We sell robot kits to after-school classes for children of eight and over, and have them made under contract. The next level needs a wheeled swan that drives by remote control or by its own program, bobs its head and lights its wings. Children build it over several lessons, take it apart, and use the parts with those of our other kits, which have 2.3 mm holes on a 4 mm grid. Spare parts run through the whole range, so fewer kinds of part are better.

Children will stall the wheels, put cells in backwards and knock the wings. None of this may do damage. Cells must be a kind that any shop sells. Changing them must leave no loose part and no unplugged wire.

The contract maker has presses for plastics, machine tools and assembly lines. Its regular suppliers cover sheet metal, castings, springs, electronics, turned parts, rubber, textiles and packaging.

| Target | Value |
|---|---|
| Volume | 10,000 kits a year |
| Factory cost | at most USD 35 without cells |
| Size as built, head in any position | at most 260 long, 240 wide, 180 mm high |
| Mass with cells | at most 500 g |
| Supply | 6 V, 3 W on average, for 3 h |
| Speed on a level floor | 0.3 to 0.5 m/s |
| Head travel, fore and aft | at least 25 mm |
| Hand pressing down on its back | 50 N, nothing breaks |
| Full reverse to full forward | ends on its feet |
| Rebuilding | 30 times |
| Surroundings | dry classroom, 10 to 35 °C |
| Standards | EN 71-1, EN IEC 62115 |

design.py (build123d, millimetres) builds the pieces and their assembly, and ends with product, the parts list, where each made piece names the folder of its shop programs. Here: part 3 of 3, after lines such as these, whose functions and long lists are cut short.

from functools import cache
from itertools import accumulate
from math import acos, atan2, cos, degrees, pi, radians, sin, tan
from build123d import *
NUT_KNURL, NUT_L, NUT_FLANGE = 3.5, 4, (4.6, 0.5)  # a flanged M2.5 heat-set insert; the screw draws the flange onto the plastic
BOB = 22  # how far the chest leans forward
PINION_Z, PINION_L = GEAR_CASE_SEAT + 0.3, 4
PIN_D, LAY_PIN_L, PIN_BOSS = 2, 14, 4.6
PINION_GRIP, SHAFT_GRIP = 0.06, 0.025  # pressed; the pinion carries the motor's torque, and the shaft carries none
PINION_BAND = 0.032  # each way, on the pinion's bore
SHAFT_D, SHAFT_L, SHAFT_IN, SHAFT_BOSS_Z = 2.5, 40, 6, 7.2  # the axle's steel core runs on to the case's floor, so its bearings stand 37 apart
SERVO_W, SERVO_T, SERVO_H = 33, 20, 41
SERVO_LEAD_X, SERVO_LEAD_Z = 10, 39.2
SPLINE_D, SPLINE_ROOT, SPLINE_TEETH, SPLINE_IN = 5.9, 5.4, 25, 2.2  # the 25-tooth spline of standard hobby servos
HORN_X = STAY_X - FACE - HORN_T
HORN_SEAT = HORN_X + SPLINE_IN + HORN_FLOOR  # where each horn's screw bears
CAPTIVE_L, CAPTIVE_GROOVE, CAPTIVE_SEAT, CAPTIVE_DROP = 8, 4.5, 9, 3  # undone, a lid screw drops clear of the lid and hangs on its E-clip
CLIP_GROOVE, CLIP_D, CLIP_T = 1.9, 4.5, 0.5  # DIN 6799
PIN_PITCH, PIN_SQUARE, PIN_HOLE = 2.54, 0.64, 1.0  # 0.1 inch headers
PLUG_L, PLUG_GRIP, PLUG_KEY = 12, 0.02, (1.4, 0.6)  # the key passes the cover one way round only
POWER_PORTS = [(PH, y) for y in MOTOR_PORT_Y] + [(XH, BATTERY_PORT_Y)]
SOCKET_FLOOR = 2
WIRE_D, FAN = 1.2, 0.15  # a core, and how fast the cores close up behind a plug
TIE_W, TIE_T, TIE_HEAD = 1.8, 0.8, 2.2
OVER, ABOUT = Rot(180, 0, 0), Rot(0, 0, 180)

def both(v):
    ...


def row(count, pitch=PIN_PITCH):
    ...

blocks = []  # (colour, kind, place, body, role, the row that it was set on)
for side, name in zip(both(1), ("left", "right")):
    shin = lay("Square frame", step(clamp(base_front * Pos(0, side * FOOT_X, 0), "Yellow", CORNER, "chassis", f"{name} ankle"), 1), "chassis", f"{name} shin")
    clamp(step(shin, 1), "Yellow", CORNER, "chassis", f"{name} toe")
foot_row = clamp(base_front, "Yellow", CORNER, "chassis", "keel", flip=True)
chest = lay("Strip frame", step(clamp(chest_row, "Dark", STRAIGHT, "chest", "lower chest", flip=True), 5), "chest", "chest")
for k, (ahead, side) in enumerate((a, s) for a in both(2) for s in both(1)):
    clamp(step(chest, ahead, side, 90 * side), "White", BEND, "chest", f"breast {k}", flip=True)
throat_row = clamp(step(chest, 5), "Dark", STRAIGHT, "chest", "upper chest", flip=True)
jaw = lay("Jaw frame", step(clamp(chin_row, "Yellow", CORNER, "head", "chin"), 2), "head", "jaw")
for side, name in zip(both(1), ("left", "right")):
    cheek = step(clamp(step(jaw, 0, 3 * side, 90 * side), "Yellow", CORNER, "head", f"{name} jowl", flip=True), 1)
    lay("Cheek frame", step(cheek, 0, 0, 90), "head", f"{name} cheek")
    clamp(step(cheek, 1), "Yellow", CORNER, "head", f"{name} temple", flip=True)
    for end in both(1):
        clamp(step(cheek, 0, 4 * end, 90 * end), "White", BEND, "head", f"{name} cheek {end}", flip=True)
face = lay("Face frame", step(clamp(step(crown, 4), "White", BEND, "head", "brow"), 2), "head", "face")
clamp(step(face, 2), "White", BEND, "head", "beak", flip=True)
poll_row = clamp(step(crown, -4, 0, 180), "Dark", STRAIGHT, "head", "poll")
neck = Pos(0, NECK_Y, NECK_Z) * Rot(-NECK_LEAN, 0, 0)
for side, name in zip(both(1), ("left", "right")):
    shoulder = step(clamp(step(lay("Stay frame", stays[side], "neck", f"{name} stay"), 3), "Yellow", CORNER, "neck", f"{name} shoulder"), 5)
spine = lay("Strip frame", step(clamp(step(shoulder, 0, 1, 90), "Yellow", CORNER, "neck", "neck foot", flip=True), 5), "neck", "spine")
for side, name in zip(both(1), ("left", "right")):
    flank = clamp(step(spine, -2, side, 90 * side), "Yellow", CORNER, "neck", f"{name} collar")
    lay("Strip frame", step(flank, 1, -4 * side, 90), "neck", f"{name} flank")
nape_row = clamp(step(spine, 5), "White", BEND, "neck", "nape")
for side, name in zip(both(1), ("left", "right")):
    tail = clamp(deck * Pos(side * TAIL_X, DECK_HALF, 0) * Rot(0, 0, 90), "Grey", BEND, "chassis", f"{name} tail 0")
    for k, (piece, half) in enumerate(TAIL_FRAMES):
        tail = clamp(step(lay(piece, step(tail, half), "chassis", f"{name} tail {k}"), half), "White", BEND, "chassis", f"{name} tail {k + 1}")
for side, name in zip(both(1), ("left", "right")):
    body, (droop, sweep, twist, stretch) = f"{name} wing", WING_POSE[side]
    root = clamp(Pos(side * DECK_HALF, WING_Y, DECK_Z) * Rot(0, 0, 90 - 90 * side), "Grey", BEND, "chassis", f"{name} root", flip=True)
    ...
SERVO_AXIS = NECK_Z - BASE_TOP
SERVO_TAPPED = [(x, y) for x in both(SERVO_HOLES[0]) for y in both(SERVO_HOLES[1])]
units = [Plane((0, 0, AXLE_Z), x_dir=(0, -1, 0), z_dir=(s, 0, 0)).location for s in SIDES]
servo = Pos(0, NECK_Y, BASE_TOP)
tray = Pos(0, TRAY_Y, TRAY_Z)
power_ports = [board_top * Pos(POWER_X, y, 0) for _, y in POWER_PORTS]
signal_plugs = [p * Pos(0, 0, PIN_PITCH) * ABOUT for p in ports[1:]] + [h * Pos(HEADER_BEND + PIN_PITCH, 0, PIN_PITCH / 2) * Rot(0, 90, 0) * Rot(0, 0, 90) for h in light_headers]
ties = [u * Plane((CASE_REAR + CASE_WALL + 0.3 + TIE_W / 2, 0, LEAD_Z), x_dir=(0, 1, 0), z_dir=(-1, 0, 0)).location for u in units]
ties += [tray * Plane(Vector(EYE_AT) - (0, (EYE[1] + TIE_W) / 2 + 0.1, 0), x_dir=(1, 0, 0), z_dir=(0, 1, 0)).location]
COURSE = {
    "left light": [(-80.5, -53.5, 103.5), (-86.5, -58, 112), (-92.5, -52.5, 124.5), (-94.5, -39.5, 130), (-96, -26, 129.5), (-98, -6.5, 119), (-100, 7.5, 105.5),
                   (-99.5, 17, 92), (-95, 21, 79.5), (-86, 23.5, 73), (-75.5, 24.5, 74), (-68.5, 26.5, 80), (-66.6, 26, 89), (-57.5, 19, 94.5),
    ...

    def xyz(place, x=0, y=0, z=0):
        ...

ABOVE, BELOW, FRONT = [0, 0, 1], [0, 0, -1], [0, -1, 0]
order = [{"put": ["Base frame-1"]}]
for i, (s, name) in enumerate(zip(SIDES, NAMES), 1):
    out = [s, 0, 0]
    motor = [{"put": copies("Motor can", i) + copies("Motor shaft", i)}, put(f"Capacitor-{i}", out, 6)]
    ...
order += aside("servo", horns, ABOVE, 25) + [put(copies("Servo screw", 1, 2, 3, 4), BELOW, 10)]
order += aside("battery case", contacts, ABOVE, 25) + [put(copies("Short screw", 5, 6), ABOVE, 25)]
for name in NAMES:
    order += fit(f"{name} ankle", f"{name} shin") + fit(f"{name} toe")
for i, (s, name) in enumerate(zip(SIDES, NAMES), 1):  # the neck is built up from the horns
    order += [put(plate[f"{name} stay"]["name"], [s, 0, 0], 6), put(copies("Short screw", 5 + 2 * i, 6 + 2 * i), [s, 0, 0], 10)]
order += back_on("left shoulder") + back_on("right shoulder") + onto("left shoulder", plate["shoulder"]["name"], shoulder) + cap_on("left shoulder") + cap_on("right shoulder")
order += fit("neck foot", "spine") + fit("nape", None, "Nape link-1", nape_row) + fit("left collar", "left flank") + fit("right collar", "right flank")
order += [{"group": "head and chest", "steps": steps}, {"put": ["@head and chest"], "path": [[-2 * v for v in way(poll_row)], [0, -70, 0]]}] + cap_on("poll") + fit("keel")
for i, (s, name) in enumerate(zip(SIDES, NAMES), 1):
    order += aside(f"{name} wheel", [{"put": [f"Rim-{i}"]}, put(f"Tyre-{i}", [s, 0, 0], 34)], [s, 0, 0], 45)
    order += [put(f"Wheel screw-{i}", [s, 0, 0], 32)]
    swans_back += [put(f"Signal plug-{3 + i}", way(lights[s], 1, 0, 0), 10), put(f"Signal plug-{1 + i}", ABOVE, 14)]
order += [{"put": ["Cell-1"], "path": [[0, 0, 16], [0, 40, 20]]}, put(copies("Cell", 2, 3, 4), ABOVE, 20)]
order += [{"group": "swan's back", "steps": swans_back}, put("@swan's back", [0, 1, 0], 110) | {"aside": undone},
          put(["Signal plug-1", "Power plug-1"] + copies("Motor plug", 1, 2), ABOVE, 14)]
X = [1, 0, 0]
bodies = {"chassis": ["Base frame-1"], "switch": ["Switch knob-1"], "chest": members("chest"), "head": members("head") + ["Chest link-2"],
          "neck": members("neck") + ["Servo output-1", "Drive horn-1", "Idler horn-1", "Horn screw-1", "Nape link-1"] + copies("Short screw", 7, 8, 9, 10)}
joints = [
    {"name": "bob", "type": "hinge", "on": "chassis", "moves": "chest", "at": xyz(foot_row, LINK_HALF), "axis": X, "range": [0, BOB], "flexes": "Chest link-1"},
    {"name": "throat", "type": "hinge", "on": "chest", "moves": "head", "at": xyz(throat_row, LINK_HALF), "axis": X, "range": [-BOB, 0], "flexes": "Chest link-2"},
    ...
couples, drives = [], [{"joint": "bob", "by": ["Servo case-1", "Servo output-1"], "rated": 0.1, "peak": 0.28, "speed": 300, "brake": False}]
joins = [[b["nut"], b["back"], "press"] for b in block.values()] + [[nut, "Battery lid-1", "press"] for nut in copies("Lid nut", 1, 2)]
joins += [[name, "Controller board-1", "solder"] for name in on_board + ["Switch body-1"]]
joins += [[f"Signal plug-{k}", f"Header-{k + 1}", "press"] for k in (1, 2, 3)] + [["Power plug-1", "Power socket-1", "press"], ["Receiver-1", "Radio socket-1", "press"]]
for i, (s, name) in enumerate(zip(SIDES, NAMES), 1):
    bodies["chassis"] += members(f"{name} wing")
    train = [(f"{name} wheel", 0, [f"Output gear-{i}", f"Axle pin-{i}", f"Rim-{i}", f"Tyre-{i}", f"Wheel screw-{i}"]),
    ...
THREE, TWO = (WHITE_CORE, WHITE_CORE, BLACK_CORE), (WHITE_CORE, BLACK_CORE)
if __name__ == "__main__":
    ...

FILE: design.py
    def lead(colours, start, course, end, held=0):
        """A flat lead, core by core. An end is (place, pitch): the cores stand along its X, the black one last, and leave along its Z.
        It twists from one end to the other, but not over the first held points of its course."""
        ends = [Plane(e[0]) for e in (start, end)]
        points = [ends[0].origin, *[Vector(p) for p in course], ends[1].origin]
        headings = [ends[0].z_dir, *[((b - a).normalized() + (c - b).normalized()).normalized() for a, b, c in zip(points, points[1:], points[2:])], -ends[1].z_dir]
        across = [ends[0].x_dir]
        for before, now in zip(headings, headings[1:]):
            across.append(across[-1] - (before + now) * (across[-1].dot(now) / (1 + before.dot(now))))
        twist = degrees(atan2(across[-1].cross(ends[1].x_dir).dot(headings[-1]), across[-1].dot(ends[1].x_dir)))
        runs = list(accumulate((b - a).length for a, b in zip(points[:1] + points, points)))
        across = [v.rotate(Axis((0, 0, 0), h), twist * max(run - runs[held], 0) / (runs[-1] - runs[held])) for v, h, run in zip(across, headings, runs)]
        pitches = [max(WIRE_D, start[1] - FAN * run, end[1] - FAN * (runs[-1] - run)) for run in runs]
        stations = list(zip(points, headings, across, pitches))
        return [{"d": WIRE_D, "finish": colour, "through": [["chassis", [round(v, 2) for v in p + side * k * pitch], [round(v, 3) for v in h]] for p, h, side, pitch in stations]}
                for colour, k in zip(colours, row(len(colours), 1))]

    def signal_end(k):
        return (signal_plugs[k] * Pos(0, 0, PLUG_L), PIN_PITCH)

    def power_end(k):
        series = POWER_PORTS[k][0]
        return (power_ports[k] * Pos(0, 0, SOCKET_FLOOR + series["plug"]) * ABOUT, series["pitch"])

    def soldered_lead(k, course, place, *inside):
        """A two-core lead to power port k. It runs through its tie and the hole behind that; inside has each core's points from its tag to the tie."""
        start = (ties[k] * Pos(0, 0, -TIE_W / 2) * ABOUT, WIRE_D)
        cores = lead(TWO, start, [xyz(ties[k], 0, 0, z) for z in (2, 5)] + course, power_end(k), 2)
        for core, points in zip(cores, inside):
            onward = [xyz(place, *p) for p in points] + [core["through"][0][1]]
            headings = [Vector(b) - Vector(a) for a, b in zip(onward[:1] + onward, onward[1:])]
            core["through"][:0] = [["chassis", p, [round(v, 3) for v in h.normalized()]] for p, h in zip(onward[:-1], headings)]
        return cores

    servo_end = (servo * Plane((SERVO_LEAD_X, SERVO_T / 2, SERVO_LEAD_Z), x_dir=(1, 0, 0), z_dir=(0, 1, 0)).location, WIRE_D)
    in_gearmotor = [[(x, s * y, z) for x, y, z in COURSE["in the gearmotor"]] for s in (1, -1)]

    # Supply: four AA cells give VBAT, 6 V and 2 A with every drive stalled, by the battery lead and its XH plug through a reverse-polarity FET,
    #   a 2 A resettable fuse and the slide switch (the stop). VBAT feeds the DRV8833 (1.5 A a bridge, 0.7 W with both wheels stalled), the lamps and all four ports;
    #   an MCP1703A makes 3.3 V, up to 250 mA, for the ATmega328P, receiver and buzzer.
    # Left and right motor: bridges A and B, two-core leads, PH plugs. Shunts of 0.22 ohm hold a stalled motor to 0.9 A. The processor reads them and the driver's fault line,
    #   and puts the driver to sleep after a second's stall; should it fail to, a resettable fuse in each motor's line (holds 0.4 A, trips at 0.8) opens within seconds.
    # Servo, 0.6 A stalled: VBAT and a timer output, port 2. Left and right light, 12 mA each: VBAT and an output, ports 3 and 4. Port 1 is spare. There are no brakes or encoders.
    cables = [
        *lead(THREE, signal_end(3), COURSE["left light"], signal_end(1)),
        *lead(THREE, signal_end(4), COURSE["right light"], signal_end(2)),
        *lead(THREE, servo_end, COURSE["servo"], signal_end(0)),
        *soldered_lead(0, COURSE["left motor"], units[0], *in_gearmotor),
        *soldered_lead(1, COURSE["right motor"], units[1], *in_gearmotor),
        *soldered_lead(2, COURSE["battery"], tray, COURSE["plus wire"], COURSE["minus wire"]),
    ]

    def made(folder, material, finish):
        return {"folder": folder, "material": material, "finish": finish}

    def bought(name, finish, material, grams, **more):
        return {"bought": name, "finish": finish, "material": material, "grams": grams, **more}

    def tapped(d, pitch, start, end):
        return {"male": False, "d": d, "pitch": pitch, "from": start, "to": end}

    COLOURS = {"Yellow": "#e2ad45 plastic", "White": "#e6e2e6 plastic", "Grey": "#aeaeb2 plastic", "Dark": "#45454d plastic"}
    BLACK, LAMINATE, MILKY, RUBBER = "#151517 plastic", "#1b1b1e plastic", "#efebe8 translucent plastic", "black rubber"
    MOTOR = "brushed DC motor size 130, 6 V, 9000 rpm, 4 mN m and 1.2 A stalled"
    SERVO = "standard hobby servo with idler pivot, 6 V, 0.35 N m and 0.7 A stalled"
    SWITCH = "slide switch SS12D10, SPDT, 30 V 3 A, 7 mm knob"
    BENT_LINKS = ("Chest link", "Nape link", "Left wing link", "Right wing link")
    INSERT = "flanged brass heat-set insert M2.5 x 4, knurl 3.5, for a 3.1 hole"
    nut_thread = [tapped(2.5, 0.45, [0, 0, 0], [0, 0, -NUT_L])]
    pieces = {name: made(name.lower().replace(" ", "_"), material, finish) for names, material, finish in (
        (("Base frame", "Square frame", "Face frame", "Stay frame", "Cheek frame", "Strip frame", "Long frame", "Wing frame", "Crown frame", "Jaw frame"), "FR4", LAMINATE),
        (("Controller board", "Light board"), "FR4", LAMINATE),
        (BENT_LINKS, "TPU", RUBBER),
        (("Tyre",), "rubber NR", RUBBER),
        (("Motor case", "Bearing plate", "Battery tray", "Battery lid"), "ABS", BLACK),
        (("Gear case", "Drive horn", "Idler horn"), "acetal (POM)", BLACK),
        (("Lay gear",), "acetal (POM)", "white plastic"),
        (("Motor pinion", "Idler gear"), "PA6", "#e8e2cf plastic"),
        (("Output gear",), "PA6-GF30", "#e8e2cf plastic"),
        (("Rim",), "ABS", "#dedbd0 plastic"),
        (("Controller cover", "Light top", "Light bottom"), "PC", MILKY),
    ) for name in names}
    for name in (*BENT_LINKS, "Light top"):
        pieces[name]["set"] = True
    pieces |= {f"{colour} {kind} {half}": made(f"{kind}_{half}", "ABS", COLOURS[colour]) for colour, kind, *_ in blocks for half in ("cap", "back")}
    pieces |= {
        "Block screw": {"bought": "ISO7045 M2.5x6", "finish": "nickel"},
        "Horn screw": {"bought": "ISO7045 M2.5x6", "finish": "nickel"},
        "Lid screw": bought("captive pan head screw M2.5 x 8, grooved for an E-clip", "nickel", "steel", 0.45,
                            threads=[tapped(2.5, 0.45, [0, 0, -CAPTIVE_GROOVE - CLIP_T - 0.05], [0, 0, -CAPTIVE_L]) | {"male": True}]),
        "Lid clip": {"bought": f"DIN6799 {CLIP_GROOVE}"},
        "Block nut": bought(INSERT, "nickel", "brass", 0.17, threads=nut_thread),
        "Lid nut": bought(INSERT, "nickel", "brass", 0.17, threads=nut_thread),
        "Servo screw": {"bought": "ISO7045 M2x6", "finish": "nickel"},
        "Short screw": {"bought": "TAPPING 2.2x6.5", "finish": "nickel"},
        "Case screw": {"bought": "TAPPING 2.2x9.5", "finish": "nickel"},
        "Wheel screw": {"bought": "TAPPING 2.9x9.5", "finish": "nickel"},
        "Lay pin": {"bought": f"ISO2338 2x{LAY_PIN_L}"},
        "Axle pin": bought(f"hardened and ground steel shaft {SHAFT_D} x {SHAFT_L}", "steel", "hardened shaft steel", 1.5),
        "Cell": {"bought": "CELL AA", "finish": "steel", "grams": 23},
        "Motor can": bought(MOTOR, "zinc steel", "steel", 17),
        "Motor shaft": bought(MOTOR, "steel", "steel", 0.8),
        "Capacitor": bought("ceramic disc capacitor 100 nF 50 V", "#c8792b plastic", "ceramic", 0.1),
        "Servo case": bought(SERVO, BLACK, "ABS", 38, threads=[tapped(2, 0.4, [x, y, 0], [x, y, 6]) for x, y in SERVO_TAPPED]
                             + [tapped(2.5, 0.45, [HORN_SEAT, 0, SERVO_AXIS], [HORN_SEAT - 7.5, 0, SERVO_AXIS])]),
        "Servo output": bought(SERVO, "steel", "steel", 2, threads=[tapped(2.5, 0.45, [0, 0, HORN_X + SPLINE_IN], [0, 0, HORN_X + SPLINE_IN - 6.5])]),
        "Double contact": bought("AA battery contact, double, left-hand, with button and 7 mm spring", "nickel", "spring steel", 1.1, flexible=True),
        "Middle contact": bought("AA battery contact, double, right-hand, with button and 7 mm spring", "nickel", "spring steel", 1.1, flexible=True),
        "Plus contact": bought("AA battery contact with button and solder tag", "nickel", "spring steel", 0.5),
        "Minus contact": bought("AA battery contact with 7 mm spring and solder tag", "nickel", "spring steel", 0.6, flexible=True),
        "Tie": bought("cable tie 1.8 mm", "black plastic", "PA6", 0.03),
        "Header": bought("pin header 1x3, 2.54 mm, 3 A", "black plastic", "PBT-GF30", 0.2),
        "Angled header": bought("right-angle pin header 1x3, 2.54 mm, 3 A", "black plastic", "PBT-GF30", 0.2),
        "Signal plug": bought("polarised crimp plug 1x3, 2.54 mm, 3 A", "black plastic", "PA6", 0.4),
        "Motor socket": bought("JST PH socket B2B-PH-K, 2 A", "white plastic", "PA6", 0.15),
        "Motor plug": bought("JST PH plug PHR-2, 2 A", "white plastic", "PA6", 0.15),
        "Power socket": bought("JST XH socket B2B-XH-A, 3 A", "white plastic", "PA6", 0.3),
        "Power plug": bought("JST XH plug XHP-2, 3 A", "white plastic", "PA6", 0.3),
        "Radio socket": bought("pin socket 1x6, 2.54 mm", "black plastic", "PBT-GF30", 0.5),
        "Receiver": bought("2.4 GHz radio receiver module, 3.3 V 15 mA", "#3a3a3c plastic", "FR4", 1.2),
        "Switch body": bought(SWITCH, "steel", "steel", 1.4),
        "Switch knob": bought(SWITCH, "black plastic", "PA6", 0.2),
        "Key": bought("tactile switch 6x6x13, 12 V 50 mA", "black plastic", "PA6", 0.4),
    }

    product = {
        "name": "Swan robot of a block-and-frame teaching kit",
        "yearly": 10000,
        "pieces": pieces,
        "bodies": bodies,
        "joins": joins,
        "tolerances": {"Motor pinion": {"features": [{"at": [0, 0, PINION_L / 2], "d": PIN_D - PINION_GRIP, "size": list(both(PINION_BAND))}]}},
        "joints": joints,
        "loops": [{"between": ["neck", "chassis"], "at": xyz(neck), "axis": X}],
        "couples": couples,
        "drives": drives,
        "rolls": {"along": FRONT, "wheels": [["left wheel", "Tyre-1"], ["right wheel", "Tyre-2"]]},
        "cables": cables,
        "order": order,
        "show": [{"move": {"roll": 200}, "seconds": 1.5}, {"light": True, "seconds": 0.5}, {"move": {"bob": BOB}, "seconds": 1}, {"move": {"bob": 0}, "seconds": 1},
                 {"move": {"roll": 0, "bob": BOB}, "seconds": 1.5}, {"move": {"bob": 0}, "seconds": 0.7}],
        "spec": {"grams": 500, "volts": 6, "watts": 3, "run_hours": 3,
                 "loads": [{"joint": drive["joint"], "newton_metres": drive["peak"]} for drive in drives] + [{"on": "Controller cover-1", "newtons": 50, "way": BELOW}]},  # stalled drives, and a hand on its back
    }
